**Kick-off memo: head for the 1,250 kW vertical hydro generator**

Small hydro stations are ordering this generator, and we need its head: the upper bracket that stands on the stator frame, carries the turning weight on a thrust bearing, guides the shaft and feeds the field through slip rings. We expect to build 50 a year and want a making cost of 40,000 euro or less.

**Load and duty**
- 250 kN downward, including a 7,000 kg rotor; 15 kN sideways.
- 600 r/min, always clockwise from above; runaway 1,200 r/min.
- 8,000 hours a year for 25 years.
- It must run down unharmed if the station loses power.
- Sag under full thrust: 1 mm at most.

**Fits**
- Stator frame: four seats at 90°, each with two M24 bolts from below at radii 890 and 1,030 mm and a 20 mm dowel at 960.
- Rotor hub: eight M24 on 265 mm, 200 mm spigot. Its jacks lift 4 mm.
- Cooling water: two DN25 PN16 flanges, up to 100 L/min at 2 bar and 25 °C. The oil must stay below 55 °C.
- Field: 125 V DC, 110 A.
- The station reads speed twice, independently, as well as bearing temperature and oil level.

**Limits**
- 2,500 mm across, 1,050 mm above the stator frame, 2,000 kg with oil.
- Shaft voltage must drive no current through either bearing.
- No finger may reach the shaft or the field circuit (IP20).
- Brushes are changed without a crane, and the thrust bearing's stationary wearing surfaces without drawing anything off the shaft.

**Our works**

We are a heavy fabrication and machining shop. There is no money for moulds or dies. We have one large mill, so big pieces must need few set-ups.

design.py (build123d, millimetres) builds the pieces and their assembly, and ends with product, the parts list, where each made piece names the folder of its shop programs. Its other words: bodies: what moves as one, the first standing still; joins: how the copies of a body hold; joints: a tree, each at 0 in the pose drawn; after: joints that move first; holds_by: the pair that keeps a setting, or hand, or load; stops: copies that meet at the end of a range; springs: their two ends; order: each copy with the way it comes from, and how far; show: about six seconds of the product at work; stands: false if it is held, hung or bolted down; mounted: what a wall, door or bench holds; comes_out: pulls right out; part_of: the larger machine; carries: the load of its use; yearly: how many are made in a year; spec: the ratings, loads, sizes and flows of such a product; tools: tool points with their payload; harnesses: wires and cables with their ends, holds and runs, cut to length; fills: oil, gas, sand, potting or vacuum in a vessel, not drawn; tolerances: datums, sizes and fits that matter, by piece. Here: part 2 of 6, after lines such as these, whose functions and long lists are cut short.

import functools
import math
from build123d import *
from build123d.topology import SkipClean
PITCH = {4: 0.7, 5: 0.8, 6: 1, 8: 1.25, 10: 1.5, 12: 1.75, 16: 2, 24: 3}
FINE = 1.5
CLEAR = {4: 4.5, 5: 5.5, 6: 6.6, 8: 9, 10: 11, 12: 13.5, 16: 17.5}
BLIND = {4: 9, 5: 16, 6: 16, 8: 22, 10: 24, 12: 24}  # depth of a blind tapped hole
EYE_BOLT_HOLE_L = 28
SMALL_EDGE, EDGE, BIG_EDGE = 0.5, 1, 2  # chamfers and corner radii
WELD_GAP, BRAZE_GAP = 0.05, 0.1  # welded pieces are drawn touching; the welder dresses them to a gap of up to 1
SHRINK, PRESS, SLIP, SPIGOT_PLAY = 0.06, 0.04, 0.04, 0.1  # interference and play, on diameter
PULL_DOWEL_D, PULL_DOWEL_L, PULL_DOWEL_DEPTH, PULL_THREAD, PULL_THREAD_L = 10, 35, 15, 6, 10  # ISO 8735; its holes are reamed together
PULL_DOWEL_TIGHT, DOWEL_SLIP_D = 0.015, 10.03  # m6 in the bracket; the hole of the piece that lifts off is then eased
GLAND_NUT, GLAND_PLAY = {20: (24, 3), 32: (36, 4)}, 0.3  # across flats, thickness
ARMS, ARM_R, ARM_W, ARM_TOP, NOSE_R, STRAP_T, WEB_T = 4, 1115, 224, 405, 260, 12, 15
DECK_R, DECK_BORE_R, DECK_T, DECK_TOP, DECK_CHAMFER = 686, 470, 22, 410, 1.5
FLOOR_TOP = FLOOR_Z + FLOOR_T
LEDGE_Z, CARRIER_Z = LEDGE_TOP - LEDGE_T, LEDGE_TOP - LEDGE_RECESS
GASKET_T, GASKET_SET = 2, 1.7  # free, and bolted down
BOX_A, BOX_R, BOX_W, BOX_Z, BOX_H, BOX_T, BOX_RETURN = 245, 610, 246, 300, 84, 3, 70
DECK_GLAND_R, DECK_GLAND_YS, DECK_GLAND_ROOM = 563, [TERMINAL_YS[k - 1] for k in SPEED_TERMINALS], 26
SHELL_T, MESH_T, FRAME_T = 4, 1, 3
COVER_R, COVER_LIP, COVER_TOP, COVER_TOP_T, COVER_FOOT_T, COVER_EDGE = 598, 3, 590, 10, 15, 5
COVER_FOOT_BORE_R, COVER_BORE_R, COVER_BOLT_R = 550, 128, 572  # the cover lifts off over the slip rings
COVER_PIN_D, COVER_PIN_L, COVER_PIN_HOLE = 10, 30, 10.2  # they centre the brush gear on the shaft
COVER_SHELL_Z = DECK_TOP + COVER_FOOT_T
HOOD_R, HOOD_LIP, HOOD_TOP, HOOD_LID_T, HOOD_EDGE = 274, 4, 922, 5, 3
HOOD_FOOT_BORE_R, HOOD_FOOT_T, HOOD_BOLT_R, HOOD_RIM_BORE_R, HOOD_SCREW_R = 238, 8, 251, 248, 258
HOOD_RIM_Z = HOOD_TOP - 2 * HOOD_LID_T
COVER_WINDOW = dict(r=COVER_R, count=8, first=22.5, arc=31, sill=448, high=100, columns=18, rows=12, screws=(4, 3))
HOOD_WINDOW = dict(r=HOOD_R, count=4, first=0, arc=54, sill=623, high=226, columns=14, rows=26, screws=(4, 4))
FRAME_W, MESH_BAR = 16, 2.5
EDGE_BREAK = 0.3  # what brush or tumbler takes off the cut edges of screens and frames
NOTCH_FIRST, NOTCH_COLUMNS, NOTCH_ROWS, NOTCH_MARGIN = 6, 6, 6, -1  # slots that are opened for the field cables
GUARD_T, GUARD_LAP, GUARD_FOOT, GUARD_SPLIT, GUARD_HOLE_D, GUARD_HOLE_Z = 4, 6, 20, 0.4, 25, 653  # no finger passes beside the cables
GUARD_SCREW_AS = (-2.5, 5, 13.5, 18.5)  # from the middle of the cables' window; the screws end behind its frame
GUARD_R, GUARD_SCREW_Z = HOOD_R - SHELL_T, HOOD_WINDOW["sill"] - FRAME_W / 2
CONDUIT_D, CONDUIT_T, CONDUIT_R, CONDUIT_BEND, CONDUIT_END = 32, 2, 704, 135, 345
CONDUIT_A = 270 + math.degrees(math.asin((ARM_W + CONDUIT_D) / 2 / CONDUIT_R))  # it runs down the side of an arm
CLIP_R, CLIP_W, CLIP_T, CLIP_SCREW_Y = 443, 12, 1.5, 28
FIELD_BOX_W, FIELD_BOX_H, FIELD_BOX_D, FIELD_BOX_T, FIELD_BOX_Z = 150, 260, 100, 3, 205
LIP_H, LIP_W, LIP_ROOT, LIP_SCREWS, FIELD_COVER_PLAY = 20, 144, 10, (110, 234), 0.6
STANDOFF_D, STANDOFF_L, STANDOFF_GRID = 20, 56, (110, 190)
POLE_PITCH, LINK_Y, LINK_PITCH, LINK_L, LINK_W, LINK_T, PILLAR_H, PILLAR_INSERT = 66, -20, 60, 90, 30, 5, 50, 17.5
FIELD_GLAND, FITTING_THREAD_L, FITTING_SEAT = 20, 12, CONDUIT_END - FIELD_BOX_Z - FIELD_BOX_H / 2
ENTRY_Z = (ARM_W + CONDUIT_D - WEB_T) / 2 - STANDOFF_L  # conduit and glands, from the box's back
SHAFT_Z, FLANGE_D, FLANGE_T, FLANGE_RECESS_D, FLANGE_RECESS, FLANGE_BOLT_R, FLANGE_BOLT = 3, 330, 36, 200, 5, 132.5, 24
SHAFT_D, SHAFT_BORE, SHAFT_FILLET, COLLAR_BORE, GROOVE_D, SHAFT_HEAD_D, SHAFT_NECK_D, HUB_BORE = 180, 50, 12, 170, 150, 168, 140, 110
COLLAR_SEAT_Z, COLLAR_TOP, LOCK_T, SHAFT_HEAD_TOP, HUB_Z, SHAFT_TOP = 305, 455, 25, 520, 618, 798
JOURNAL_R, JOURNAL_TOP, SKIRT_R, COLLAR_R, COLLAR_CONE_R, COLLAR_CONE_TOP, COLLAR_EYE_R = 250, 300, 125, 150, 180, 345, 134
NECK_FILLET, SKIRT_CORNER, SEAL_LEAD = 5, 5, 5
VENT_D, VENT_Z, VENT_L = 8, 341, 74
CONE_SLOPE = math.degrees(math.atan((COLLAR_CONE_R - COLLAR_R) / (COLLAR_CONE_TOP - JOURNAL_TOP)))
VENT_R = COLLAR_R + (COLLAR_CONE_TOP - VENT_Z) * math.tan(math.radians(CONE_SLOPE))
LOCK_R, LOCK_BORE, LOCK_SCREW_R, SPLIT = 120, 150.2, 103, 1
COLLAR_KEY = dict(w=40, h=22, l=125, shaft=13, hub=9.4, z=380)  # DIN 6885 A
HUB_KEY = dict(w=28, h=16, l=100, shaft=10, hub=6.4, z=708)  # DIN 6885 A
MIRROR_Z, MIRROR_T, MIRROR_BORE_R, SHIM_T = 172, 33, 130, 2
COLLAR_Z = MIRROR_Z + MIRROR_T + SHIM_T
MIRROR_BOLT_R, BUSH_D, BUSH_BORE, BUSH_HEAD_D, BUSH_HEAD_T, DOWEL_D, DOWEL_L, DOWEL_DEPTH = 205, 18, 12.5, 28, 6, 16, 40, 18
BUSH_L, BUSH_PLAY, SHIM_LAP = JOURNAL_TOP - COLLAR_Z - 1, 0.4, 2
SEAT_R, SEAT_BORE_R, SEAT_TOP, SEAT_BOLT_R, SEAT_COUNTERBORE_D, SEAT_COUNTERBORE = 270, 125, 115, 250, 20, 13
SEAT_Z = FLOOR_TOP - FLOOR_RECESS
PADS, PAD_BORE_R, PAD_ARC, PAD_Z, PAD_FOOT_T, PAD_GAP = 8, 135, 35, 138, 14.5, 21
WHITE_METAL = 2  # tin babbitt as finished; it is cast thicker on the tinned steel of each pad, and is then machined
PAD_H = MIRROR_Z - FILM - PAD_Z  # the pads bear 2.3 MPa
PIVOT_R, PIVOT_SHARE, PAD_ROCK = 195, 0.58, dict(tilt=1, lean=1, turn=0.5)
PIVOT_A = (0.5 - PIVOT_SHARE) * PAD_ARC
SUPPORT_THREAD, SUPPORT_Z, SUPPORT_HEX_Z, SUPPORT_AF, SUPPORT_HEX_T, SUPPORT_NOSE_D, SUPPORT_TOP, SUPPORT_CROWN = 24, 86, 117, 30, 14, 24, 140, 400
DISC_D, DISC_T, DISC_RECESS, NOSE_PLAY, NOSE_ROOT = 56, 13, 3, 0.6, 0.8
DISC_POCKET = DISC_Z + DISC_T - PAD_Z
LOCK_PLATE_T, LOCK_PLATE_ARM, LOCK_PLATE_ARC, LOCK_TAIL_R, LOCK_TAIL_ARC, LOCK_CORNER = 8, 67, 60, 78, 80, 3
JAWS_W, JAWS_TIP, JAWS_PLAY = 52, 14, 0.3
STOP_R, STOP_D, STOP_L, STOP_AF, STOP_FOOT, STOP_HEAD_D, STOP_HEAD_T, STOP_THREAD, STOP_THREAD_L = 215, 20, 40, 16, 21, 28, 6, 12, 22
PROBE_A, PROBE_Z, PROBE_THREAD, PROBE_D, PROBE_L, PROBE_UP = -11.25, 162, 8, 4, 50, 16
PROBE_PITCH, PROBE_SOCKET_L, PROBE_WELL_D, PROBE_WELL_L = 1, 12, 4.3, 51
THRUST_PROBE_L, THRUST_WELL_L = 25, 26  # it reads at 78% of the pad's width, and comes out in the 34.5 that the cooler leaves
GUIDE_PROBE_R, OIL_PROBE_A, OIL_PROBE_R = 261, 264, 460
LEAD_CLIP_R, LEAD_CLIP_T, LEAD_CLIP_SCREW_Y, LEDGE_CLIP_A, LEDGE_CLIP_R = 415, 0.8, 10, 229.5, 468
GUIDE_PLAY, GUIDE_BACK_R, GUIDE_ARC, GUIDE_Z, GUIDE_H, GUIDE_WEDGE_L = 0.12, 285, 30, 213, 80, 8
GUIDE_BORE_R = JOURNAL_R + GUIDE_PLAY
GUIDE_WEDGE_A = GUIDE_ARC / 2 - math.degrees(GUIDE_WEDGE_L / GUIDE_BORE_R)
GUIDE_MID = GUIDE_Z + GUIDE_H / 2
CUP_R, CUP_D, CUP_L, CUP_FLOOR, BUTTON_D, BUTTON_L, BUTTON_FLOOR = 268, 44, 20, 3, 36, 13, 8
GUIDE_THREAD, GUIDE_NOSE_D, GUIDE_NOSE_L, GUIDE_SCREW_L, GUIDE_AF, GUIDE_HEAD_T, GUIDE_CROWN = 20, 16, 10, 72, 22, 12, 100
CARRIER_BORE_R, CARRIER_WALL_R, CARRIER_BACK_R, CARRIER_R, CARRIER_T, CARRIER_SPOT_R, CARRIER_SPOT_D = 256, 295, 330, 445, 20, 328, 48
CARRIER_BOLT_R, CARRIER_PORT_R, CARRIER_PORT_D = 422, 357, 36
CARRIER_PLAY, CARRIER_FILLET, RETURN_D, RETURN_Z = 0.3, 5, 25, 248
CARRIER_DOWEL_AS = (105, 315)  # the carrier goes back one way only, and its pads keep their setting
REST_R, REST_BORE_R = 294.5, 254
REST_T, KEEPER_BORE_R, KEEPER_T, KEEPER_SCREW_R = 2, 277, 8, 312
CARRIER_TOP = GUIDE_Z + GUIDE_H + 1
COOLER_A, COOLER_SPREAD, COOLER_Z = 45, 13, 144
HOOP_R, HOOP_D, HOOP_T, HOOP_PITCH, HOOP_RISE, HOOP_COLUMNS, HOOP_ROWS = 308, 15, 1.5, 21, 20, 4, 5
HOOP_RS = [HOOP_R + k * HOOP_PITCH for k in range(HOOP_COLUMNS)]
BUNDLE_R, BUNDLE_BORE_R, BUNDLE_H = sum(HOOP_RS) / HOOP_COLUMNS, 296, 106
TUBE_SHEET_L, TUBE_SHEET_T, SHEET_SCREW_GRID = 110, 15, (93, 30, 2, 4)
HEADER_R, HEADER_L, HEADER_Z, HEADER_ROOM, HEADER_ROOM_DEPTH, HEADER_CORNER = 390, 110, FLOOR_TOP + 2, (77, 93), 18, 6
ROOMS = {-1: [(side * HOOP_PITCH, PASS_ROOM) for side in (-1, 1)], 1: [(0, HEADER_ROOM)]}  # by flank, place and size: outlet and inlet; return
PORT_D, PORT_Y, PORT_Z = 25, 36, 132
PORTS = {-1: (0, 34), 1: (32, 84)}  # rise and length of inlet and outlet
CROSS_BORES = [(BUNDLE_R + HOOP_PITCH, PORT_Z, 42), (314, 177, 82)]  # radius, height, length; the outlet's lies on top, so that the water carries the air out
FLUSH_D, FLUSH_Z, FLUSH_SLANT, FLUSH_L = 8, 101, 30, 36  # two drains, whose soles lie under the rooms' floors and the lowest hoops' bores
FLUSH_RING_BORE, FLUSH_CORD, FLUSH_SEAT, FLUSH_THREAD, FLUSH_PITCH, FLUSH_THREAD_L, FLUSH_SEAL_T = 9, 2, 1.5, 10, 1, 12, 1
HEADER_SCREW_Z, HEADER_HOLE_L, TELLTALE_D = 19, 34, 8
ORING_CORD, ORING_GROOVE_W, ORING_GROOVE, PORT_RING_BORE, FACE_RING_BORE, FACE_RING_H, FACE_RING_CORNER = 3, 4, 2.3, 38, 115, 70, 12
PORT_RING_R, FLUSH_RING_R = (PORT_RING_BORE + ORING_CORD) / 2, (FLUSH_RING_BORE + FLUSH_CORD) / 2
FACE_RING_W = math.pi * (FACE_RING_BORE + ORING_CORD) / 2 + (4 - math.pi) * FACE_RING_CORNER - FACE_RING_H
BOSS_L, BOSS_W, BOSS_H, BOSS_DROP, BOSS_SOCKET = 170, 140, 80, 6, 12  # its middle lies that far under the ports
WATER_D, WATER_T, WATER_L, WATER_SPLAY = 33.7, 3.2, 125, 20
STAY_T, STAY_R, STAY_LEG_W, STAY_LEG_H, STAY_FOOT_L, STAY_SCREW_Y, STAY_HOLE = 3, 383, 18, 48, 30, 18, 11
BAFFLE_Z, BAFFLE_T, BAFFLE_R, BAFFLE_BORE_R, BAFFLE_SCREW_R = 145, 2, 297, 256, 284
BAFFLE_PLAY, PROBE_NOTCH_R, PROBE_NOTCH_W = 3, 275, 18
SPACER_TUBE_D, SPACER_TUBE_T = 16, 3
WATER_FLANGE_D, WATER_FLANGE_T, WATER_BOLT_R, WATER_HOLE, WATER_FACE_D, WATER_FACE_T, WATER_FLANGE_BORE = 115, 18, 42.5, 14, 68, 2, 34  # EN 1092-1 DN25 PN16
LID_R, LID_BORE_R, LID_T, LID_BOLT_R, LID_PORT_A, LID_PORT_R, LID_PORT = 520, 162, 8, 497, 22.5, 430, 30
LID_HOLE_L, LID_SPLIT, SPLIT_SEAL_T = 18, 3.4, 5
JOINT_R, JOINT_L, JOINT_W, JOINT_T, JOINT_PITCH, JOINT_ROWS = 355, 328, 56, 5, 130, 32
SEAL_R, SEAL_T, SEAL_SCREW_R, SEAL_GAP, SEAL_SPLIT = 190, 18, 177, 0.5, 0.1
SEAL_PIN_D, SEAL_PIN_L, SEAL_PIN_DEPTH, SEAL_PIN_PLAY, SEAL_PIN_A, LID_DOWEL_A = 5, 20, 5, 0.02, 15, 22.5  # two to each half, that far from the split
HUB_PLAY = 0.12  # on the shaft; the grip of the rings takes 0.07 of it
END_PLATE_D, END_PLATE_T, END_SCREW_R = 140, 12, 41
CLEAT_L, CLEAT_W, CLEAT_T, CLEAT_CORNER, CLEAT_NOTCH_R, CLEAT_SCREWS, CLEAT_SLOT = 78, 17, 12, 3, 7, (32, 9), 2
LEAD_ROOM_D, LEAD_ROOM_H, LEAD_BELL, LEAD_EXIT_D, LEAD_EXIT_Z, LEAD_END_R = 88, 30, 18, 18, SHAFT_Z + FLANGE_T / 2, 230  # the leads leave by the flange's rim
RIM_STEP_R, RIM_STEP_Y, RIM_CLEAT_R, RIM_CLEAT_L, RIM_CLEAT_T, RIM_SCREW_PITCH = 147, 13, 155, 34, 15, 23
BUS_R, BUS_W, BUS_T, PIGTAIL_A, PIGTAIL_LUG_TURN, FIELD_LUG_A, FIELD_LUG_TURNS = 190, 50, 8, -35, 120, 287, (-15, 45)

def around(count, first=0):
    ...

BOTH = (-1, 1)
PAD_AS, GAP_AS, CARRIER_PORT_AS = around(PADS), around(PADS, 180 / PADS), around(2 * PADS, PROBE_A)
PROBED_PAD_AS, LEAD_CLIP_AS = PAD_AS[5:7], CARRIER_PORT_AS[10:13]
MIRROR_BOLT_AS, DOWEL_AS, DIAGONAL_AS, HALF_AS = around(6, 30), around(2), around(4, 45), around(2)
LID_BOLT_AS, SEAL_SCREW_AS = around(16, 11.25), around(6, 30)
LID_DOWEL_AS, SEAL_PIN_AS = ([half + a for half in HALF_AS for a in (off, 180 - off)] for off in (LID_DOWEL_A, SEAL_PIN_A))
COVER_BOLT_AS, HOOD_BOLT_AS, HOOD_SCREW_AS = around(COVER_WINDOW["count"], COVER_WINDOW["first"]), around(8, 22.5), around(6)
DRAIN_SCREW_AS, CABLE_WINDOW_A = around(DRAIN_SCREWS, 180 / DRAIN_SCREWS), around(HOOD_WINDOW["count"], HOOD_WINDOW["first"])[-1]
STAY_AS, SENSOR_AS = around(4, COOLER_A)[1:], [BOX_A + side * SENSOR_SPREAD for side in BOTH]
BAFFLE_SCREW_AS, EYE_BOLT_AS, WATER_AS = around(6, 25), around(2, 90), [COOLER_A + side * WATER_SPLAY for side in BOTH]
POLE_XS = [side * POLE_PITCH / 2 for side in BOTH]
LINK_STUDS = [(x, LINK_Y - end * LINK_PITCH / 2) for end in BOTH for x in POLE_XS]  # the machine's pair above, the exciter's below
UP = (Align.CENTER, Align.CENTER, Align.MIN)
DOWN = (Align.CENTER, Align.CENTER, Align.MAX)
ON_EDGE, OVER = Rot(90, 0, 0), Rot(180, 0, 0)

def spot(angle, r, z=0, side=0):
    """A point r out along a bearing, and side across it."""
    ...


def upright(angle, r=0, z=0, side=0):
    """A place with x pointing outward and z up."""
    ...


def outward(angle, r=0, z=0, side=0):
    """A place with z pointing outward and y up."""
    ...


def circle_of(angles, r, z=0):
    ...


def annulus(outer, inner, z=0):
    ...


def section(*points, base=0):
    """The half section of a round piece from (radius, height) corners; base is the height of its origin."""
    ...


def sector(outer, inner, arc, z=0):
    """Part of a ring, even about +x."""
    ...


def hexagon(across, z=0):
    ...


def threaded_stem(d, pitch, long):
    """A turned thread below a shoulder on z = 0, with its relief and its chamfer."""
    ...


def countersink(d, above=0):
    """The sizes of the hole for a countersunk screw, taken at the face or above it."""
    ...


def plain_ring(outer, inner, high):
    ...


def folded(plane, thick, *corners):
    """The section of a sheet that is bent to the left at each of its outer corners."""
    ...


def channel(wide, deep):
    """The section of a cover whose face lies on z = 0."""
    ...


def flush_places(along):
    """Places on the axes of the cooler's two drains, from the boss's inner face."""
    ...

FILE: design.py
# Field terminal box


def in_box(x=0, y=0, z=0):
    """A place in the field box: x across, y up from its middle, z out from its back."""
    return outward(0, WEB_T / 2 + STANDOFF_L + z, FIELD_BOX_Z + y, spot(CONDUIT_A, CONDUIT_R)[1] + x)


def make_field_box():
    """Back, roof and floor in one sheet, with a lip above and below for the nuts of the cover's screws."""
    half = FIELD_BOX_H / 2
    with BuildPart() as box:
        extrude(folded(Plane.YZ, FIELD_BOX_T, (LIP_H - half, FIELD_BOX_D), (-half, FIELD_BOX_D), (-half, 0), (half, 0), (half, FIELD_BOX_D), (half - LIP_H, FIELD_BOX_D)),
                amount=FIELD_BOX_W / 2, both=True)
        with Locations((0, 0, FIELD_BOX_D)), GridLocations(FIELD_BOX_W, 0, 2, 1):  # room for the cover's bends
            Box(FIELD_BOX_W - LIP_W, FIELD_BOX_H, LIP_ROOT, align=DOWN, mode=Mode.SUBTRACT)
        with Locations((0, 0, FIELD_BOX_D)), GridLocations(*LIP_SCREWS, 2, 2):
            Hole(CLEAR[5] / 2, FIELD_BOX_T)
        with GridLocations(*STANDOFF_GRID, 2, 2):
            Hole(CLEAR[8] / 2)
        with Locations(*LINK_STUDS):
            Hole(CLEAR[10] / 2)
        with Locations(Pos(0, half, ENTRY_Z) * ON_EDGE):
            Hole((CONDUIT_D + GLAND_PLAY) / 2, FIELD_BOX_T)
        with Locations(*[Pos(x, -half, ENTRY_Z) * ON_EDGE for x in POLE_XS]):
            Hole((FIELD_GLAND + GLAND_PLAY) / 2, FIELD_BOX_T)
    return box.part


def make_field_cover():
    with BuildPart() as cover:
        extrude(channel(FIELD_BOX_W + FIELD_COVER_PLAY + 2 * BOX_T, FIELD_BOX_D + BOX_T), amount=FIELD_BOX_H / 2, both=True)
        with GridLocations(*LIP_SCREWS, 2, 2):
            Hole(CLEAR[5] / 2)
    return cover.part


def make_field_link():  # taken out to test the rotor's insulation apart from the exciter
    with BuildPart() as link:
        with BuildSketch():
            RectangleRounded(LINK_W, LINK_L, LINK_T)
        extrude(amount=LINK_T)
        with GridLocations(0, LINK_PITCH, 1, 2):
            Hole(CLEAR[10] / 2)
    return link.part


# Wide cover, hood and screens


def window_angles(window):
    return around(window["count"], window["first"])


def frame_arc(window, margin=FRAME_W):
    return window["arc"] + 2 * math.degrees(margin / window["r"])


def screw_spots(window):
    """Bearing from the window's middle and height above its sill of each frame screw."""
    columns, rows = window["screws"]
    return [((i / (columns - 1) - 0.5) * frame_arc(window, FRAME_W / 2), k / (rows - 1) * (window["high"] + FRAME_W) - FRAME_W / 2)
            for i in range(columns) for k in range(rows) if i in (0, columns - 1) or k in (0, rows - 1)]


def windowed_shell(window, foot, top):
    r, sill = window["r"], window["sill"] - foot
    with BuildPart() as shell:
        extrude(annulus(r, r - SHELL_T), amount=top - foot)
        opening = extrude(sector(r + 1, r - SHELL_T - 1, window["arc"], sill), amount=window["high"], dir=(0, 0, 1), mode=Mode.PRIVATE)
        with circle_of(window_angles(window), 0):
            add(opening, mode=Mode.SUBTRACT)
        with Locations(*[outward(middle + a, r, sill + z) for middle in window_angles(window) for a, z in screw_spots(window)]):
            Hole(4 / 2, 2 * SHELL_T)
    return shell.part


def mesh_slot(wide, high):
    """The room of one slot, with its edges broken on the side that a hand meets."""
    with BuildPart() as room:
        with Locations((0, 0, MESH_T - EDGE_BREAK)):
            Box(wide + 2 * SMALL_EDGE, high + 2 * SMALL_EDGE, MESH_T, align=UP)
        chamfer(room.edges().group_by(Axis.Z)[0], SMALL_EDGE)
        Box(wide, high, 2 * MESH_T)
    return room.part


def screen(window):
    r, step, rise = window["r"], window["arc"] / window["columns"], window["high"] / window["rows"]
    columns = [(k + 0.5) * step - window["arc"] / 2 for k in range(window["columns"])]
    slot = mesh_slot(r * math.radians(step) - MESH_BAR, rise - MESH_BAR)
    with BuildPart() as mesh:
        extrude(sector(r + MESH_T, r, frame_arc(window), -FRAME_W), amount=window["high"] + 2 * FRAME_W, dir=(0, 0, 1))
        with Locations(*[outward(a, r, z) for a, z in screw_spots(window)]):
            Hole(CLEAR[4] / 2, 2 * MESH_T)
        with SkipClean(), Locations(*[outward(a, r, (k + 0.5) * rise) for a in columns for k in range(window["rows"])]):
            add(slot, mode=Mode.SUBTRACT, clean=False)
    return mesh.part


def screen_frame(window):
    r = window["r"] + MESH_T
    with BuildPart() as frame:
        extrude(sector(r + FRAME_T, r, frame_arc(window), -FRAME_W), amount=window["high"] + 2 * FRAME_W, dir=(0, 0, 1))
        extrude(sector(r + FRAME_T + 1, r - 1, window["arc"]), amount=window["high"], dir=(0, 0, 1), mode=Mode.SUBTRACT)
        chamfer(frame.faces().sort_by(SortBy.AREA)[-1].edges(), EDGE_BREAK)
        with Locations(*[outward(a, r + FRAME_T + EDGE, z) * Rot(0, 0, 90) for a, z in screw_spots(window)]):
            CounterSinkHole(**countersink(4, above=EDGE), depth=2 * FRAME_T)
    return frame.part


def make_cover_foot():
    with BuildPart() as foot:
        extrude(annulus(COVER_R + COVER_LIP, COVER_FOOT_BORE_R), amount=COVER_FOOT_T)
        chamfer(foot.edges().filter_by(GeomType.CIRCLE), SMALL_EDGE)
        with circle_of(COVER_BOLT_AS, COVER_BOLT_R):  # one bolt behind each window
            Hole(CLEAR[12] / 2)
        with circle_of(HALF_AS, COVER_BOLT_R):
            Hole(COVER_PIN_HOLE / 2)
        with BuildSketch(), Locations(upright(BOX_A, COVER_FOOT_BORE_R, 0, sum(DECK_GLAND_YS) / 2)):  # clears the deck's glands
            RectangleRounded(2 * (DECK_GLAND_R - COVER_FOOT_BORE_R) + DECK_GLAND_ROOM, DECK_GLAND_YS[1] - DECK_GLAND_YS[0] + DECK_GLAND_ROOM, DECK_GLAND_ROOM / 2)
        extrude(amount=COVER_FOOT_T, mode=Mode.SUBTRACT)
    return foot.part


def make_cover_shell():
    return windowed_shell(COVER_WINDOW, COVER_SHELL_Z, COVER_TOP - COVER_TOP_T)


def make_cover_top():
    with BuildPart() as top:
        extrude(annulus(COVER_R + COVER_LIP, COVER_BORE_R), amount=COVER_TOP_T)
        fillet(top.edges().group_by(Axis.Z)[-1].sort_by(SortBy.RADIUS)[-1], COVER_EDGE)
        chamfer(top.edges().group_by(Axis.Z)[0].sort_by(SortBy.RADIUS)[-1], SMALL_EDGE)
        with circle_of(HOOD_BOLT_AS, HOOD_BOLT_R):
            Hole(8 / 2)
        with circle_of(DIAGONAL_AS, BUS_R):  # brush gear studs
            Hole(10 / 2)
        with circle_of(DIAGONAL_AS, HOOD_BOLT_R):  # for eye bolts: with hood and brushes out, the cover is lifted with its brush gear
            Hole(12 / 2)
        with Locations(*[upright(CONDUIT_A, CLIP_R, 0, side * CLIP_SCREW_Y) for side in BOTH]):
            Hole(5 / 2)
    return top.part


def make_cover_screen():
    return screen(COVER_WINDOW)


def make_cover_frame():
    return screen_frame(COVER_WINDOW)


def make_hood_foot():
    with BuildPart() as foot:
        extrude(annulus(HOOD_R - SHELL_T - WELD_GAP, HOOD_FOOT_BORE_R), amount=HOOD_FOOT_T)
        with circle_of(HOOD_BOLT_AS, HOOD_BOLT_R):
            Hole(CLEAR[8] / 2)
    return foot.part


def make_hood_shell():
    with BuildPart() as shell:
        add(windowed_shell(HOOD_WINDOW, COVER_TOP, HOOD_RIM_Z))
        with Locations(*[outward(CABLE_WINDOW_A + a, HOOD_R, GUARD_SCREW_Z - COVER_TOP) for a in GUARD_SCREW_AS]):
            Hole(4 / 2, 2 * SHELL_T)
    return shell.part


def make_hood_rim():
    with BuildPart() as rim:
        extrude(annulus(HOOD_R + HOOD_LIP, HOOD_RIM_BORE_R), amount=HOOD_LID_T)
        chamfer(rim.edges().filter_by(GeomType.CIRCLE), SMALL_EDGE)
        with circle_of(HOOD_SCREW_AS, HOOD_SCREW_R):
            Hole(5 / 2)
    return rim.part


def make_hood_lid():
    with BuildPart() as lid:
        Cylinder(HOOD_R + HOOD_LIP, HOOD_LID_T, align=UP)
        fillet(lid.edges().group_by(Axis.Z)[-1], HOOD_EDGE)
        with circle_of(HOOD_SCREW_AS, HOOD_SCREW_R, HOOD_LID_T):
            CounterSinkHole(**countersink(5))
    return lid.part


@functools.cache
def make_hood_screen():
    return screen(HOOD_WINDOW)


def notch_span(margin):
    """Middle bearing, degrees and height of the opened slots, with a margin at their sides and top."""
    step, rise = HOOD_WINDOW["arc"] / HOOD_WINDOW["columns"], HOOD_WINDOW["high"] / HOOD_WINDOW["rows"]
    middle = (NOTCH_FIRST + NOTCH_COLUMNS / 2) * step - HOOD_WINDOW["arc"] / 2
    return middle, NOTCH_COLUMNS * step + 2 * math.degrees(margin / HOOD_R), NOTCH_ROWS * rise + margin


def notch(outer, inner, margin, foot=0):
    middle, arc, top = notch_span(margin)
    with BuildPart() as room:
        revolve(Rot(0, 0, middle - arc / 2) * section((inner, -foot), (outer, -foot), (outer, top), (inner, top)), Axis.Z, arc)
    return room.part


def make_notched_screen():
    with BuildPart() as mesh, SkipClean():
        add(make_hood_screen(), clean=False)
        add(notch(HOOD_R + 2 * MESH_T, HOOD_R - MESH_T, NOTCH_MARGIN), mode=Mode.SUBTRACT, clean=False)
    return mesh.part


def guard_hole_angles():
    """The last hole clears the tip of a frame screw."""
    return [*GUARD_SCREW_AS, *[a for a, z in screw_spots(HOOD_WINDOW) if z < 0 and GUARD_SCREW_AS[0] < a < GUARD_SCREW_AS[-1]]]


def guard_part(side):
    """One side of a stiff insulating plate, screwed inside the hood's sill, that closes the notch and keeps the cables off its edges."""
    with BuildPart() as guard:
        add(notch(GUARD_R, GUARD_R - GUARD_T, GUARD_LAP, GUARD_FOOT))
        with Locations(outward(CONDUIT_A - CABLE_WINDOW_A, GUARD_R, GUARD_HOLE_Z - HOOD_WINDOW["sill"])):
            Hole(GUARD_HOLE_D / 2, 2 * GUARD_T)
        with Locations(*[outward(a, GUARD_R, -FRAME_W / 2) for a in guard_hole_angles()]):
            Hole(CLEAR[4] / 2, 2 * GUARD_T)
        split(bisect_by=Plane(outward(CONDUIT_A - CABLE_WINDOW_A + 90 * side, GUARD_SPLIT / 2)))
    return guard.part


def make_cable_guard():  # closed on the cables once they are bolted on; with it off, their lugs pass the screen's notch
    return guard_part(-1)


def make_guard_cheek():  # stays on the hood
    return guard_part(1)


def make_hood_frame():
    return screen_frame(HOOD_WINDOW)


# Shaft, collar and mirror disc


def key_outline(key):
    with BuildSketch() as outline:
        SlotOverall(key["l"], key["w"], rotation=90)
    return outline.sketch


def cleat_screws():
    return GridLocations(*[2 * half for half in CLEAT_SCREWS], 2, 2)


def rim_screws(side):
    """Places on the axes of the screws that close the cleats in the flange's rim, that far across the leads."""
    return [upright(a, RIM_CLEAT_R, LEAD_EXIT_Z + end * RIM_SCREW_PITCH / 2) * outward(90, side) for a in HALF_AS for end in BOTH]


def make_shaft():
    flange_top, groove_top = SHAFT_Z + FLANGE_T, COLLAR_TOP + LOCK_T
    steps = [(FLANGE_D, SHAFT_Z, flange_top), (SHAFT_D, flange_top, COLLAR_SEAT_Z), (COLLAR_BORE + SHRINK, COLLAR_SEAT_Z, COLLAR_TOP),
             (GROOVE_D, COLLAR_TOP, groove_top), (SHAFT_HEAD_D, groove_top, SHAFT_HEAD_TOP), (SHAFT_NECK_D, SHAFT_HEAD_TOP, HUB_Z),
             (HUB_BORE - HUB_PLAY, HUB_Z, SHAFT_TOP)]
    with BuildPart() as shaft:
        revolve(section((SHAFT_BORE / 2, SHAFT_Z), *[(d / 2, z) for d, low, high in steps for z in (low, high)], (SHAFT_BORE / 2, SHAFT_TOP), base=SHAFT_Z), Axis.Z)

        def rim(d, z):
            return [e for e in shaft.edges().filter_by(GeomType.CIRCLE) if abs(2 * e.radius - d) < 0.1 and abs(e.arc_center.Z + SHAFT_Z - z) < 0.1]

        fillet(rim(SHAFT_D, flange_top), SHAFT_FILLET)
        fillet(rim(SHAFT_NECK_D, SHAFT_HEAD_TOP), NECK_FILLET)
        fillet(rim(GROOVE_D, COLLAR_TOP) + rim(GROOVE_D, groove_top), EDGE)
        chamfer(rim(FLANGE_D, flange_top) + rim(SHAFT_HEAD_D, SHAFT_HEAD_TOP) + rim(HUB_BORE - HUB_PLAY, SHAFT_TOP) + rim(COLLAR_BORE, COLLAR_TOP), BIG_EDGE)
        Hole(FLANGE_RECESS_D / 2, FLANGE_RECESS)
        Hole(LEAD_ROOM_D / 2, LEAD_ROOM_H)
        fillet(rim(SHAFT_BORE, SHAFT_Z + LEAD_ROOM_H), LEAD_BELL)  # an old lead draws the new one round it, with the shaft on its rotor
        with circle_of(HALF_AS, RIM_STEP_R), Locations((0, -RIM_STEP_Y)):  # steps for the cleats
            Box(FLANGE_D, FLANGE_D, FLANGE_T, align=Align.MIN, mode=Mode.SUBTRACT)
        with Locations(*[outward(a, RIM_STEP_R, LEAD_EXIT_Z - SHAFT_Z) for a in HALF_AS]):
            Hole(LEAD_EXIT_D / 2, RIM_STEP_R - SHAFT_BORE / 2)
        with Locations((0, 0, -SHAFT_Z)), Locations(*rim_screws(-RIM_STEP_Y)):
            Hole(5 / 2, BLIND[5])
        with circle_of(GAP_AS, FLANGE_BOLT_R):  # the rotor's hub is bolted on from below
            Hole(FLANGE_BOLT / 2, FLANGE_T)
        for key, d in ((COLLAR_KEY, COLLAR_BORE), (HUB_KEY, HUB_BORE)):
            extrude(outward(0, d / 2 - key["shaft"], key["z"] - SHAFT_Z) * key_outline(key), amount=key["h"], mode=Mode.SUBTRACT)
        with circle_of(DIAGONAL_AS, END_SCREW_R, SHAFT_TOP - SHAFT_Z):
            Hole(10 / 2, BLIND[10])
    return shaft.part


def vent_places():
    """Square to the collar's cone, with z pointing out of it."""
    return [outward(a, VENT_R, VENT_Z) * Rot(-CONE_SLOPE, 0, 0) for a in around(3, 60)]


def make_thrust_collar():
    bore = COLLAR_BORE / 2
    with BuildPart() as collar:
        revolve(section((SKIRT_R, COLLAR_Z), (JOURNAL_R, COLLAR_Z), (JOURNAL_R, JOURNAL_TOP - BIG_EDGE), (JOURNAL_R - BIG_EDGE, JOURNAL_TOP),
                        (COLLAR_CONE_R, JOURNAL_TOP), (COLLAR_R, COLLAR_CONE_TOP), (COLLAR_R, COLLAR_TOP - SEAL_LEAD), (COLLAR_R - BIG_EDGE, COLLAR_TOP),
                        (bore, COLLAR_TOP), (bore, COLLAR_SEAT_Z + BIG_EDGE), (bore + EDGE, COLLAR_SEAT_Z), (SKIRT_R - SKIRT_CORNER, COLLAR_SEAT_Z),
                        (SKIRT_R, COLLAR_SEAT_Z - SKIRT_CORNER), base=COLLAR_Z), Axis.Z)
        Box(bore + COLLAR_KEY["hub"], COLLAR_KEY["w"], COLLAR_TOP - COLLAR_Z, align=(Align.MIN, Align.CENTER, Align.MIN), mode=Mode.SUBTRACT)
        with circle_of(MIRROR_BOLT_AS, MIRROR_BOLT_R):
            Hole(BUSH_D / 2)
        with circle_of(DOWEL_AS, MIRROR_BOLT_R):  # right through: the disc is reamed from above, together with the collar
            Hole(DOWEL_D / 2)
        with circle_of(DIAGONAL_AS, LOCK_SCREW_R, COLLAR_TOP - COLLAR_Z):
            Hole(10 / 2, BLIND[10])
        with circle_of(EYE_BOLT_AS, COLLAR_EYE_R, COLLAR_TOP - COLLAR_Z):
            Hole(12 / 2, EYE_BOLT_HOLE_L)
        with Locations((0, 0, -COLLAR_Z)), Locations(*vent_places()):  # even out the pressure; they open within the standpipe, clear of the oil that climbs the skirt
            Hole(VENT_D / 2, VENT_L)
    return collar.part


def make_mirror_disc():
    with BuildPart() as disc:
        extrude(annulus(JOURNAL_R, MIRROR_BORE_R), amount=MIRROR_T)
        chamfer(disc.edges().group_by(Axis.Z)[0], EDGE)
        with circle_of(MIRROR_BOLT_AS, MIRROR_BOLT_R, MIRROR_T):
            Hole(12 / 2, BLIND[12])
        with circle_of(DOWEL_AS, MIRROR_BOLT_R, MIRROR_T):
            Hole(DOWEL_D / 2, DOWEL_DEPTH)
    return disc.part


def make_insulating_shim():
    with BuildPart() as shim:
        extrude(annulus(JOURNAL_R + SHIM_LAP, SKIRT_R - SHIM_LAP), amount=SHIM_T)
        with circle_of(MIRROR_BOLT_AS, MIRROR_BOLT_R):
            Hole(CLEAR[12] / 2)
        with circle_of(DOWEL_AS, MIRROR_BOLT_R):
            Hole(CLEAR[DOWEL_D] / 2)
    return shim.part


def make_bolt_bush():
    with BuildPart() as bush:
        Cylinder(BUSH_HEAD_D / 2, BUSH_HEAD_T, align=UP)
        Cylinder((BUSH_D - BUSH_PLAY) / 2, BUSH_L, align=DOWN)
        chamfer(bush.edges().group_by(Axis.Z)[0], EDGE)
        Hole(BUSH_BORE / 2)
    return bush.part


def make_mirror_dowel():  # pressed into the disc; the collar slides on
    tight, easy = (DOWEL_D + PRESS) / 2, (DOWEL_D - SLIP) / 2
    with BuildPart() as dowel:
        revolve(section((0, 0), (tight, 0), (tight, DOWEL_DEPTH), (easy, DOWEL_DEPTH + SHIM_T), (easy, DOWEL_L), (0, DOWEL_L)), Axis.Z)
        rims = dowel.edges().filter_by(GeomType.CIRCLE).sort_by(Axis.Z)
        chamfer([rims[0], rims[-1]], EDGE)
    return dowel.part


def make_lock_ring_half():
    with BuildPart() as half:
        extrude(annulus(LOCK_R, LOCK_BORE / 2), amount=LOCK_T)
        chamfer(half.edges().filter_by(GeomType.CIRCLE), EDGE)
        split(bisect_by=Plane.YZ.offset(SPLIT))
        with circle_of(DIAGONAL_AS, LOCK_SCREW_R):
            Hole(CLEAR[10] / 2)
    return half.part


# Thrust bearing


def make_bearing_seat():
    high = SEAT_TOP - SEAT_Z
    with BuildPart() as seat:
        extrude(annulus(SEAT_R - SPIGOT_PLAY / 2, SEAT_BORE_R), amount=high)
        chamfer(seat.edges().filter_by(GeomType.CIRCLE), EDGE)
        with circle_of([a + PIVOT_A for a in PAD_AS], PIVOT_R, high):
            Hole(SUPPORT_THREAD / 2)
            with Locations((LOCK_PLATE_ARM, 0)):
                Hole(8 / 2, BLIND[8])
        with circle_of(GAP_AS, STOP_R):  # pad stops; eye bolts go here for lifting
            Hole(STOP_THREAD / 2)
        with circle_of(GAP_AS, SEAT_BOLT_R, high):
            CounterBoreHole(CLEAR[12] / 2, SEAT_COUNTERBORE_D / 2, SEAT_COUNTERBORE)
    return seat.part


def crowned_nose(d, long, crown):
    """The half section of a screw's nose, whose domed tip is the origin, with a radius at its root."""
    rim = d / 2 - SMALL_EDGE
    sag = crown - math.sqrt(crown**2 - rim**2)
    with BuildSketch(Plane.XZ) as nose:
        with BuildLine():
            foot = Polyline((0, 0), (0, -long), (d / 2 + NOSE_ROOT, -long))
            root = TangentArc(foot @ 1, (d / 2, NOSE_ROOT - long), tangent=(-1, 0))
            Polyline(root @ 1, (d / 2, -sag - SMALL_EDGE), (rim, -sag))
            TangentArc((0, 0), (rim, -sag), tangent=(1, 0))
        make_face()
    return nose.sketch


def make_support_screw():
    with BuildPart() as screw:
        revolve(crowned_nose(SUPPORT_NOSE_D, SUPPORT_TOP - SUPPORT_HEX_Z - SUPPORT_HEX_T, SUPPORT_CROWN), Axis.Z)
        with Locations((0, 0, SUPPORT_HEX_Z - SUPPORT_TOP)):
            add([hex_head(SUPPORT_AF, SUPPORT_HEX_T), threaded_stem(SUPPORT_THREAD, FINE, SUPPORT_HEX_Z - SUPPORT_Z)])
    return screw.part


def make_lock_plate():
    """A fork that is pushed on to the support screw from outside; its slot spans one flat, and so locks the screw at any angle."""
    with BuildPart() as plate:
        with BuildSketch() as outline:
            with Locations((-JAWS_TIP, 0)):
                Rectangle(LOCK_PLATE_ARM, JAWS_W, align=(Align.MIN, Align.CENTER))
            add(sector(LOCK_TAIL_R, JAWS_TIP, LOCK_TAIL_ARC))
            fillet(outline.vertices(), LOCK_CORNER)
            add(hexagon(SUPPORT_AF + JAWS_PLAY), mode=Mode.SUBTRACT)
            Rectangle(SUPPORT_AF, SUPPORT_AF + JAWS_PLAY, align=(Align.MAX, Align.CENTER), mode=Mode.SUBTRACT)
            with BuildLine(mode=Mode.PRIVATE):
                way = CenterArc((0, 0), LOCK_PLATE_ARM, -LOCK_PLATE_ARC / 2, LOCK_PLATE_ARC)
            SlotArc(way, CLEAR[8], mode=Mode.SUBTRACT)
        extrude(amount=LOCK_PLATE_T)
    return plate.part


def make_pad_stop():
    """Backed off two turns by the hexagon at its foot, it lets a pad be lifted off its screw and drawn out under the jacked rotor."""
    with BuildPart() as stop:
        with Locations((0, 0, STOP_L)):
            Cylinder(STOP_HEAD_D / 2, STOP_HEAD_T, align=UP)
            Cylinder(STOP_D / 2, STOP_L - STOP_FOOT, align=DOWN)
        chamfer(stop.edges().group_by(Axis.Z)[-1], EDGE)
        extrude(hexagon(STOP_AF), amount=STOP_FOOT)
        add(threaded_stem(STOP_THREAD, PITCH[STOP_THREAD], STOP_THREAD_L))
    return stop.part


def cupped_disc(d, high, recess_d, recess):
    """A disc on z = 0 with a recess in its top."""
    with BuildPart() as disc:
        Cylinder(d / 2, high, align=UP)
        with Locations((0, 0, high)):
            Hole(recess_d / 2, recess)
        fillet(disc.edges().filter_by(GeomType.CIRCLE).group_by(Axis.Z)[1], SMALL_EDGE)
        chamfer(disc.edges().group_by(Axis.Z)[0], EDGE)
    return disc.part


def make_support_disc():
    return cupped_disc(DISC_D + PRESS, DISC_T, SUPPORT_NOSE_D + NOSE_PLAY, DISC_RECESS)


def make_thrust_pad():
    """The steel back. The origin is on the shaft's axis; the disc comes on at +y."""
    with BuildPart() as pad:
        extrude(sector(JOURNAL_R, PAD_BORE_R, PAD_ARC), amount=PAD_H - WHITE_METAL, dir=(0, 0, 1))
        extrude(sector(JOURNAL_R, PAD_BORE_R, 360 / PADS), amount=PAD_FOOT_T, dir=(0, 0, 1))
        with circle_of((-180 / PADS, 180 / PADS), PIVOT_R):
            Box(JOURNAL_R, PAD_GAP, PAD_H, align=UP, mode=Mode.SUBTRACT)
        with Locations(upright(PIVOT_A, PIVOT_R)):
            Hole(DISC_D / 2, DISC_POCKET)
        with Locations(outward(PROBE_A, JOURNAL_R, PROBE_Z - PAD_Z)):
            CounterBoreHole(PROBE_WELL_D / 2, PROBE_THREAD / 2, PROBE_SOCKET_L, THRUST_WELL_L)
    return pad.part


def make_thrust_lining():
    """It has its pad's origin."""
    with BuildPart() as lining:
        extrude(sector(JOURNAL_R, PAD_BORE_R, PAD_ARC, PAD_H - WHITE_METAL), amount=WHITE_METAL, dir=(0, 0, 1))
        chamfer(lining.edges().group_by(Axis.Z)[-1], EDGE)  # leads the oil in
    return lining.part


# Guide bearing


def make_guide_carrier():
    rest, flange = GUIDE_Z - REST_T, CARRIER_Z + CARRIER_T
    spigot, wall = CARRIER_R - CARRIER_PLAY / 2, CARRIER_BACK_R - CARRIER_WALL_R
    with BuildPart() as carrier:
        revolve(section((CARRIER_BORE_R, CARRIER_Z), (spigot - EDGE, CARRIER_Z), (spigot, CARRIER_Z + BIG_EDGE), (spigot, flange), (CARRIER_BACK_R, flange),
                        (CARRIER_BACK_R, CARRIER_TOP), (CARRIER_WALL_R, CARRIER_TOP), (CARRIER_WALL_R, rest), (CARRIER_BORE_R, rest), base=CARRIER_Z), Axis.Z)
        fillet(carrier.edges().filter_by(GeomType.CIRCLE).filter_by(lambda rim: math.isclose(rim.radius, CARRIER_BACK_R)).sort_by(Axis.Z)[0], CARRIER_FILLET)
        with circle_of(GAP_AS, CARRIER_BOLT_R):
            Hole(CLEAR[16] / 2)
        with circle_of(CARRIER_DOWEL_AS, CARRIER_BOLT_R):
            Hole(DOWEL_SLIP_D / 2)
        with circle_of(CARRIER_PORT_AS, CARRIER_PORT_R):  # oil, probe leads and slings pass here
            Hole(CARRIER_PORT_D / 2)
        with circle_of(LEAD_CLIP_AS, LEAD_CLIP_R), Locations((0, LEAD_CLIP_SCREW_Y)):
            Hole(5 / 2)
        with circle_of(GAP_AS, KEEPER_SCREW_R, CARRIER_TOP - CARRIER_Z):
            Hole(8 / 2, BLIND[8])
        with Locations(*[outward(a, CARRIER_SPOT_R, GUIDE_MID - CARRIER_Z) for a in PAD_AS]):
            Cylinder(CARRIER_SPOT_D / 2, CARRIER_BACK_R - CARRIER_SPOT_R + 1, align=UP, mode=Mode.SUBTRACT)
            Hole(GUIDE_THREAD / 2, wall)
        with Locations(*[outward(a, CARRIER_BACK_R, RETURN_Z - CARRIER_Z) for a in GAP_AS]):  # the pads' warm oil leaves for the bath
            Hole(RETURN_D / 2, wall + 1)
    return carrier.part

def make_guide_pad():
    """The steel back. The origin is on the shaft's axis."""
    with BuildPart() as pad:
        extrude(sector(GUIDE_BACK_R, GUIDE_BORE_R + WHITE_METAL, GUIDE_ARC), amount=GUIDE_H, dir=(0, 0, 1))
        with Locations(outward(0, GUIDE_BACK_R, GUIDE_H / 2)):
            Hole(CUP_D / 2, GUIDE_BACK_R - CUP_R)
        with Locations(upright(PROBE_A, GUIDE_PROBE_R, GUIDE_H)):
            CounterBoreHole(PROBE_WELL_D / 2, PROBE_THREAD / 2, PROBE_SOCKET_L, PROBE_WELL_L)
    return pad.part


def make_guide_lining():
    """It has its pad's origin. The journal comes on at +y, where the bore runs out along its tangent to lead the oil in."""
    with BuildPart() as lining:
        extrude(sector(GUIDE_BORE_R + WHITE_METAL, GUIDE_BORE_R, GUIDE_ARC), amount=GUIDE_H, dir=(0, 0, 1))
        with Locations(upright(GUIDE_WEDGE_A, GUIDE_BORE_R)):
            Box(WHITE_METAL, GUIDE_H, GUIDE_H, align=(Align.MAX, Align.MIN, Align.MIN), mode=Mode.SUBTRACT)
    return lining.part


def make_insulating_cup():
    return cupped_disc(CUP_D + SHRINK, CUP_L, BUTTON_D, CUP_L - CUP_FLOOR)


def make_guide_button():
    return cupped_disc(BUTTON_D + SHRINK, BUTTON_L, GUIDE_NOSE_D + NOSE_PLAY, BUTTON_L - BUTTON_FLOOR)


def make_guide_screw():
    with BuildPart() as screw:
        revolve(crowned_nose(GUIDE_NOSE_D, GUIDE_NOSE_L, GUIDE_CROWN), Axis.Z)
        with Locations(Pos(0, 0, -GUIDE_SCREW_L) * OVER):
            add([hex_head(GUIDE_AF, GUIDE_HEAD_T), threaded_stem(GUIDE_THREAD, FINE, GUIDE_SCREW_L - GUIDE_NOSE_L)])
    return screw.part


def make_pad_rest():  # insulates the guide pads from the carrier
    return plain_ring(REST_R, REST_BORE_R, REST_T)


def make_pad_keeper():
    with BuildPart() as keeper:
        extrude(annulus(CARRIER_BACK_R, KEEPER_BORE_R), amount=KEEPER_T)
        with circle_of(GAP_AS, KEEPER_SCREW_R):
            Hole(CLEAR[8] / 2)
    return keeper.part


# Oil cooler


def hoop(r):
    """A tube rolled nearly full circle, open toward +x; its straight ends enter the tube sheets."""
    with BuildPart() as tube:
        revolve(upright(COOLER_SPREAD, r) * outward(90) * annulus(HOOP_D / 2, HOOP_D / 2 - HOOP_T), Axis.Z, 360 - 2 * COOLER_SPREAD)
        extrude(tube.faces().filter_by(GeomType.PLANE), amount=TUBE_SHEET_T)
    return tube.part


def make_inner_hoop():
    return hoop(HOOP_RS[0])


def make_second_hoop():
    return hoop(HOOP_RS[1])


def make_third_hoop():
    return hoop(HOOP_RS[2])


def make_outer_hoop():
    return hoop(HOOP_RS[3])


def hoop_holes():
    return GridLocations(HOOP_PITCH, HOOP_RISE, HOOP_COLUMNS, HOOP_ROWS)


def sheet_screws():
    return GridLocations(*SHEET_SCREW_GRID)


def sheet_plan():
    with BuildSketch() as plan:
        RectangleRounded(TUBE_SHEET_L, BUNDLE_H, BIG_EDGE)
        with sheet_screws():
            Circle(CLEAR[6] / 2, mode=Mode.SUBTRACT)
    return plan.sketch


def room_plan(side):
    with BuildSketch() as plan:
        for x, size in ROOMS[side]:
            with Locations((x, 0)):
                RectangleRounded(*size, HEADER_CORNER)
    return plan.sketch


def make_tube_sheet():
    """Lies flat about the middle of its holes. With the header unscrewed, both ends of each hoop lie open to be brushed through or plugged."""
    with BuildPart() as sheet:
        extrude(sheet_plan(), amount=TUBE_SHEET_T)
        with hoop_holes():
            Hole(HOOP_D / 2 + BRAZE_GAP)
    return sheet.part


def sheet_gasket(side):
    with BuildPart() as gasket:
        extrude(sheet_plan(), amount=GASKET_T)
        extrude(room_plan(side), amount=GASKET_T, mode=Mode.SUBTRACT)
    return gasket.part


def make_inlet_gasket():  # its bar parts the two passes
    return sheet_gasket(-1)


def make_return_gasket():
    return sheet_gasket(1)


def header_flank(side, r=BUNDLE_R, z=COOLER_Z):
    """A place on the face that a tube sheet covers, with x pointing outward and z out of the header."""
    return Pos(-HEADER_R, 0, z - PORT_Z) * upright(side * COOLER_SPREAD, r, 0, -side * (TUBE_SHEET_T + GASKET_SET)) * Rot(-90 * side, 0, 0)


def header_port(side):
    """The mouth of a port, with z pointing out of it; the outlet climbs behind the return room."""
    return Pos(0, side * PORT_Y) * outward(side * COOLER_SPREAD) * Rot(PORTS[side][0], 0, 0)


def header_drains():
    """The mouths of the drains in the floors of their O-rings' seats; they slant toward the inlet room and the return room."""
    return [place * Rot(0, -side * FLUSH_SLANT, 0) for side, place in zip(BOTH, flush_places(-FLUSH_SEAT))]


def face_ring_plan(wider=0):
    with BuildSketch() as plan:
        RectangleRounded(FACE_RING_W + wider, FACE_RING_H + wider, FACE_RING_CORNER + wider / 2)
    return plan.sketch


def make_cooler_header():
    """A wedge between the ends of the hoops. The water goes round the outer ten, turns in the far flank and comes back by the inner ten.
    The origin lies between the ports, on its joint with the water boss."""
    with BuildPart() as header:
        with Locations((0, 0, HEADER_Z - PORT_Z)):
            Box(HEADER_L, HEADER_R, COOLER_Z + BUNDLE_H / 2 - HEADER_Z, align=(Align.MAX, Align.CENTER, Align.MIN))
        for side in BOTH:
            split(bisect_by=Plane(header_flank(side)), keep=Keep.BOTTOM)
            extrude(header_flank(side) * room_plan(side), amount=-HEADER_ROOM_DEPTH, mode=Mode.SUBTRACT)
            with Locations(header_flank(side)), sheet_screws():
                Hole(6 / 2, BLIND[6])
            with Locations(header_port(side)):
                Hole(PORT_D / 2, PORTS[side][1])
        for r, z, long in CROSS_BORES:
            with Locations(header_flank(-1, r, z)):
                Hole(PORT_D / 2, long)
        with BuildSketch(Plane.YZ):  # one O-ring holds the oil out, and one at each port and drain holds the water in
            with Locations((0, -BOSS_DROP)):
                add(face_ring_plan(ORING_GROOVE_W))
                add(face_ring_plan(-ORING_GROOVE_W), mode=Mode.SUBTRACT)
            with GridLocations(2 * PORT_Y, 0, 2, 1):
                add(annulus(PORT_RING_R + ORING_GROOVE_W / 2, PORT_RING_R - ORING_GROOVE_W / 2))
        extrude(amount=-ORING_GROOVE, mode=Mode.SUBTRACT)
        with Locations(*flush_places(0)):
            Hole(FLUSH_RING_R + FLUSH_CORD / 2, FLUSH_SEAT)
        with Locations(*header_drains()):
            Hole(FLUSH_D / 2, FLUSH_L)
        with Locations(outward(0)), GridLocations(0, 2 * HEADER_SCREW_Z, 1, 2):
            Hole(12 / 2, HEADER_HOLE_L)
    return header.part


def stay_plate():
    """Seen along the hoops, with heights from the floor; its leg ends above the bend."""
    with BuildSketch() as plate:
        with Locations((BUNDLE_BORE_R, COOLER_Z - FLOOR_TOP)):
            Rectangle(STAY_R - BUNDLE_BORE_R, BUNDLE_H, align=(Align.MIN, Align.CENTER))
        with Locations((BAFFLE_SCREW_R - STAY_LEG_W / 2, 3 * STAY_T)):
            Rectangle(2 * STAY_LEG_W, STAY_LEG_H - 3 * STAY_T, align=Align.MIN)
    return plate.sketch


def make_cooler_stay():
    """The hoops are threaded through it and brazed. The origin is on the shaft's axis; the foot's wide hole lets the header find its own place."""
    with BuildPart() as stay:
        extrude(Plane.XZ * stay_plate(), amount=STAY_T / 2, both=True)
        extrude(folded(Plane.YZ.offset(BAFFLE_SCREW_R), STAY_T, (STAY_T / 2 - STAY_FOOT_L, 0), (STAY_T / 2, 0), (STAY_T / 2, STAY_LEG_H)),
                amount=STAY_LEG_W / 2, both=True)
        with Locations(Pos(BUNDLE_R, 0, COOLER_Z - FLOOR_TOP) * ON_EDGE), hoop_holes():
            Hole(HOOP_D / 2 + BRAZE_GAP)
        with Locations((BAFFLE_SCREW_R, -STAY_SCREW_Y)):
            Hole(STAY_HOLE / 2)
    return stay.part


def make_oil_baffle():
    """Parts the warm oil that the disc flings out from the cool oil that returns under the pads, so that it passes the hoops."""
    with BuildPart() as baffle:
        with BuildSketch():
            add(annulus(BAFFLE_R, BAFFLE_BORE_R))
            with Locations(upright(COOLER_A, HEADER_R - HEADER_L - 2 * BAFFLE_PLAY)):  # it is lowered past header, tube sheets, stays and probes
                Rectangle(HEADER_L, HEADER_R, align=(Align.MIN, Align.CENTER), mode=Mode.SUBTRACT)
            with circle_of(STAY_AS, BUNDLE_BORE_R - BAFFLE_PLAY):
                Rectangle(STAY_LEG_W, STAY_T + 2 * BAFFLE_PLAY, align=(Align.MIN, Align.CENTER), mode=Mode.SUBTRACT)
            with circle_of([a + PROBE_A for a in PROBED_PAD_AS], BAFFLE_BORE_R):
                SlotOverall(2 * (PROBE_NOTCH_R - BAFFLE_BORE_R), PROBE_NOTCH_W, mode=Mode.SUBTRACT)
            with circle_of(BAFFLE_SCREW_AS, BAFFLE_SCREW_R):
                Circle(CLEAR[8] / 2, mode=Mode.SUBTRACT)
        extrude(amount=BAFFLE_T)
    return baffle.part


def make_baffle_spacer():
    return plain_ring(SPACER_TUBE_D / 2, SPACER_TUBE_D / 2 - SPACER_TUBE_T, BAFFLE_Z - FLOOR_TOP)


def make_water_pipe():
    return plain_ring(WATER_D / 2, WATER_D / 2 - WATER_T, WATER_L)


def make_water_flange():  # EN 1092-1 type 01, DN25 PN16
    with BuildPart() as flange:
        Cylinder(WATER_FACE_D / 2, WATER_FLANGE_T, align=DOWN)
        with Locations((0, 0, -WATER_FACE_T)):
            Cylinder(WATER_FLANGE_D / 2, WATER_FLANGE_T - WATER_FACE_T, align=DOWN)
        chamfer(flange.edges().filter_by(GeomType.CIRCLE).group_by(SortBy.RADIUS)[-1], EDGE)
        Hole(WATER_FLANGE_BORE / 2)
        with circle_of(DIAGONAL_AS, WATER_BOLT_R):
            Hole(WATER_HOLE / 2)
    return flange.part


# Bath lid


def joint_holes():
    return GridLocations(JOINT_PITCH, JOINT_ROWS, 3, 2)


def make_lid_gasket():
    with BuildPart() as gasket:
        extrude(annulus(LID_R, DECK_BORE_R + 4), amount=GASKET_T)
        with circle_of(LID_BOLT_AS, LID_BOLT_R):
            Hole(CLEAR[10] / 2)
        with circle_of(LID_DOWEL_AS, LID_BOLT_R):
            Hole(CLEAR[PULL_DOWEL_D] / 2)
    return gasket.part


def make_lid_half():
    with BuildPart() as lid:
        extrude(annulus(LID_R, LID_BORE_R), amount=LID_T)
        split(bisect_by=Plane.ZX.offset(LID_SPLIT / 2))
        with circle_of(LID_BOLT_AS, LID_BOLT_R):
            Hole(CLEAR[10] / 2)
        with circle_of(SEAL_SCREW_AS, SEAL_SCREW_R):
            Hole(6 / 2)
        with circle_of(LID_DOWEL_AS, LID_BOLT_R):
            Hole(DOWEL_SLIP_D / 2)
        with circle_of(SEAL_PIN_AS, SEAL_SCREW_R, LID_T):  # blind, so that no pin can drop into the bath
            Hole((SEAL_PIN_D + SEAL_PIN_PLAY) / 2, SEAL_PIN_DEPTH)
        with circle_of(HALF_AS, JOINT_R), joint_holes():
            Hole(6 / 2)
        with Locations(upright(LID_PORT_A, LID_PORT_R)):  # filler in one half, breather in the other
            Hole(LID_PORT / 2)
    return lid.part


def make_split_seal():  # glued to the edge of one half of the lid; the other squeezes it by a third
    with BuildPart() as seal:
        Box(LID_R - LID_BORE_R, LID_T, SPLIT_SEAL_T, align=Align.MIN)
    return seal.part


def joint_strip(thick):
    with BuildPart() as strip:
        with BuildSketch():
            RectangleRounded(JOINT_L, JOINT_W, 3)
        extrude(amount=thick)
        with joint_holes():
            Hole(CLEAR[6] / 2)
    return strip.part


def make_joint_strap():
    return joint_strip(JOINT_T)


def make_joint_gasket():
    return joint_strip(GASKET_T)
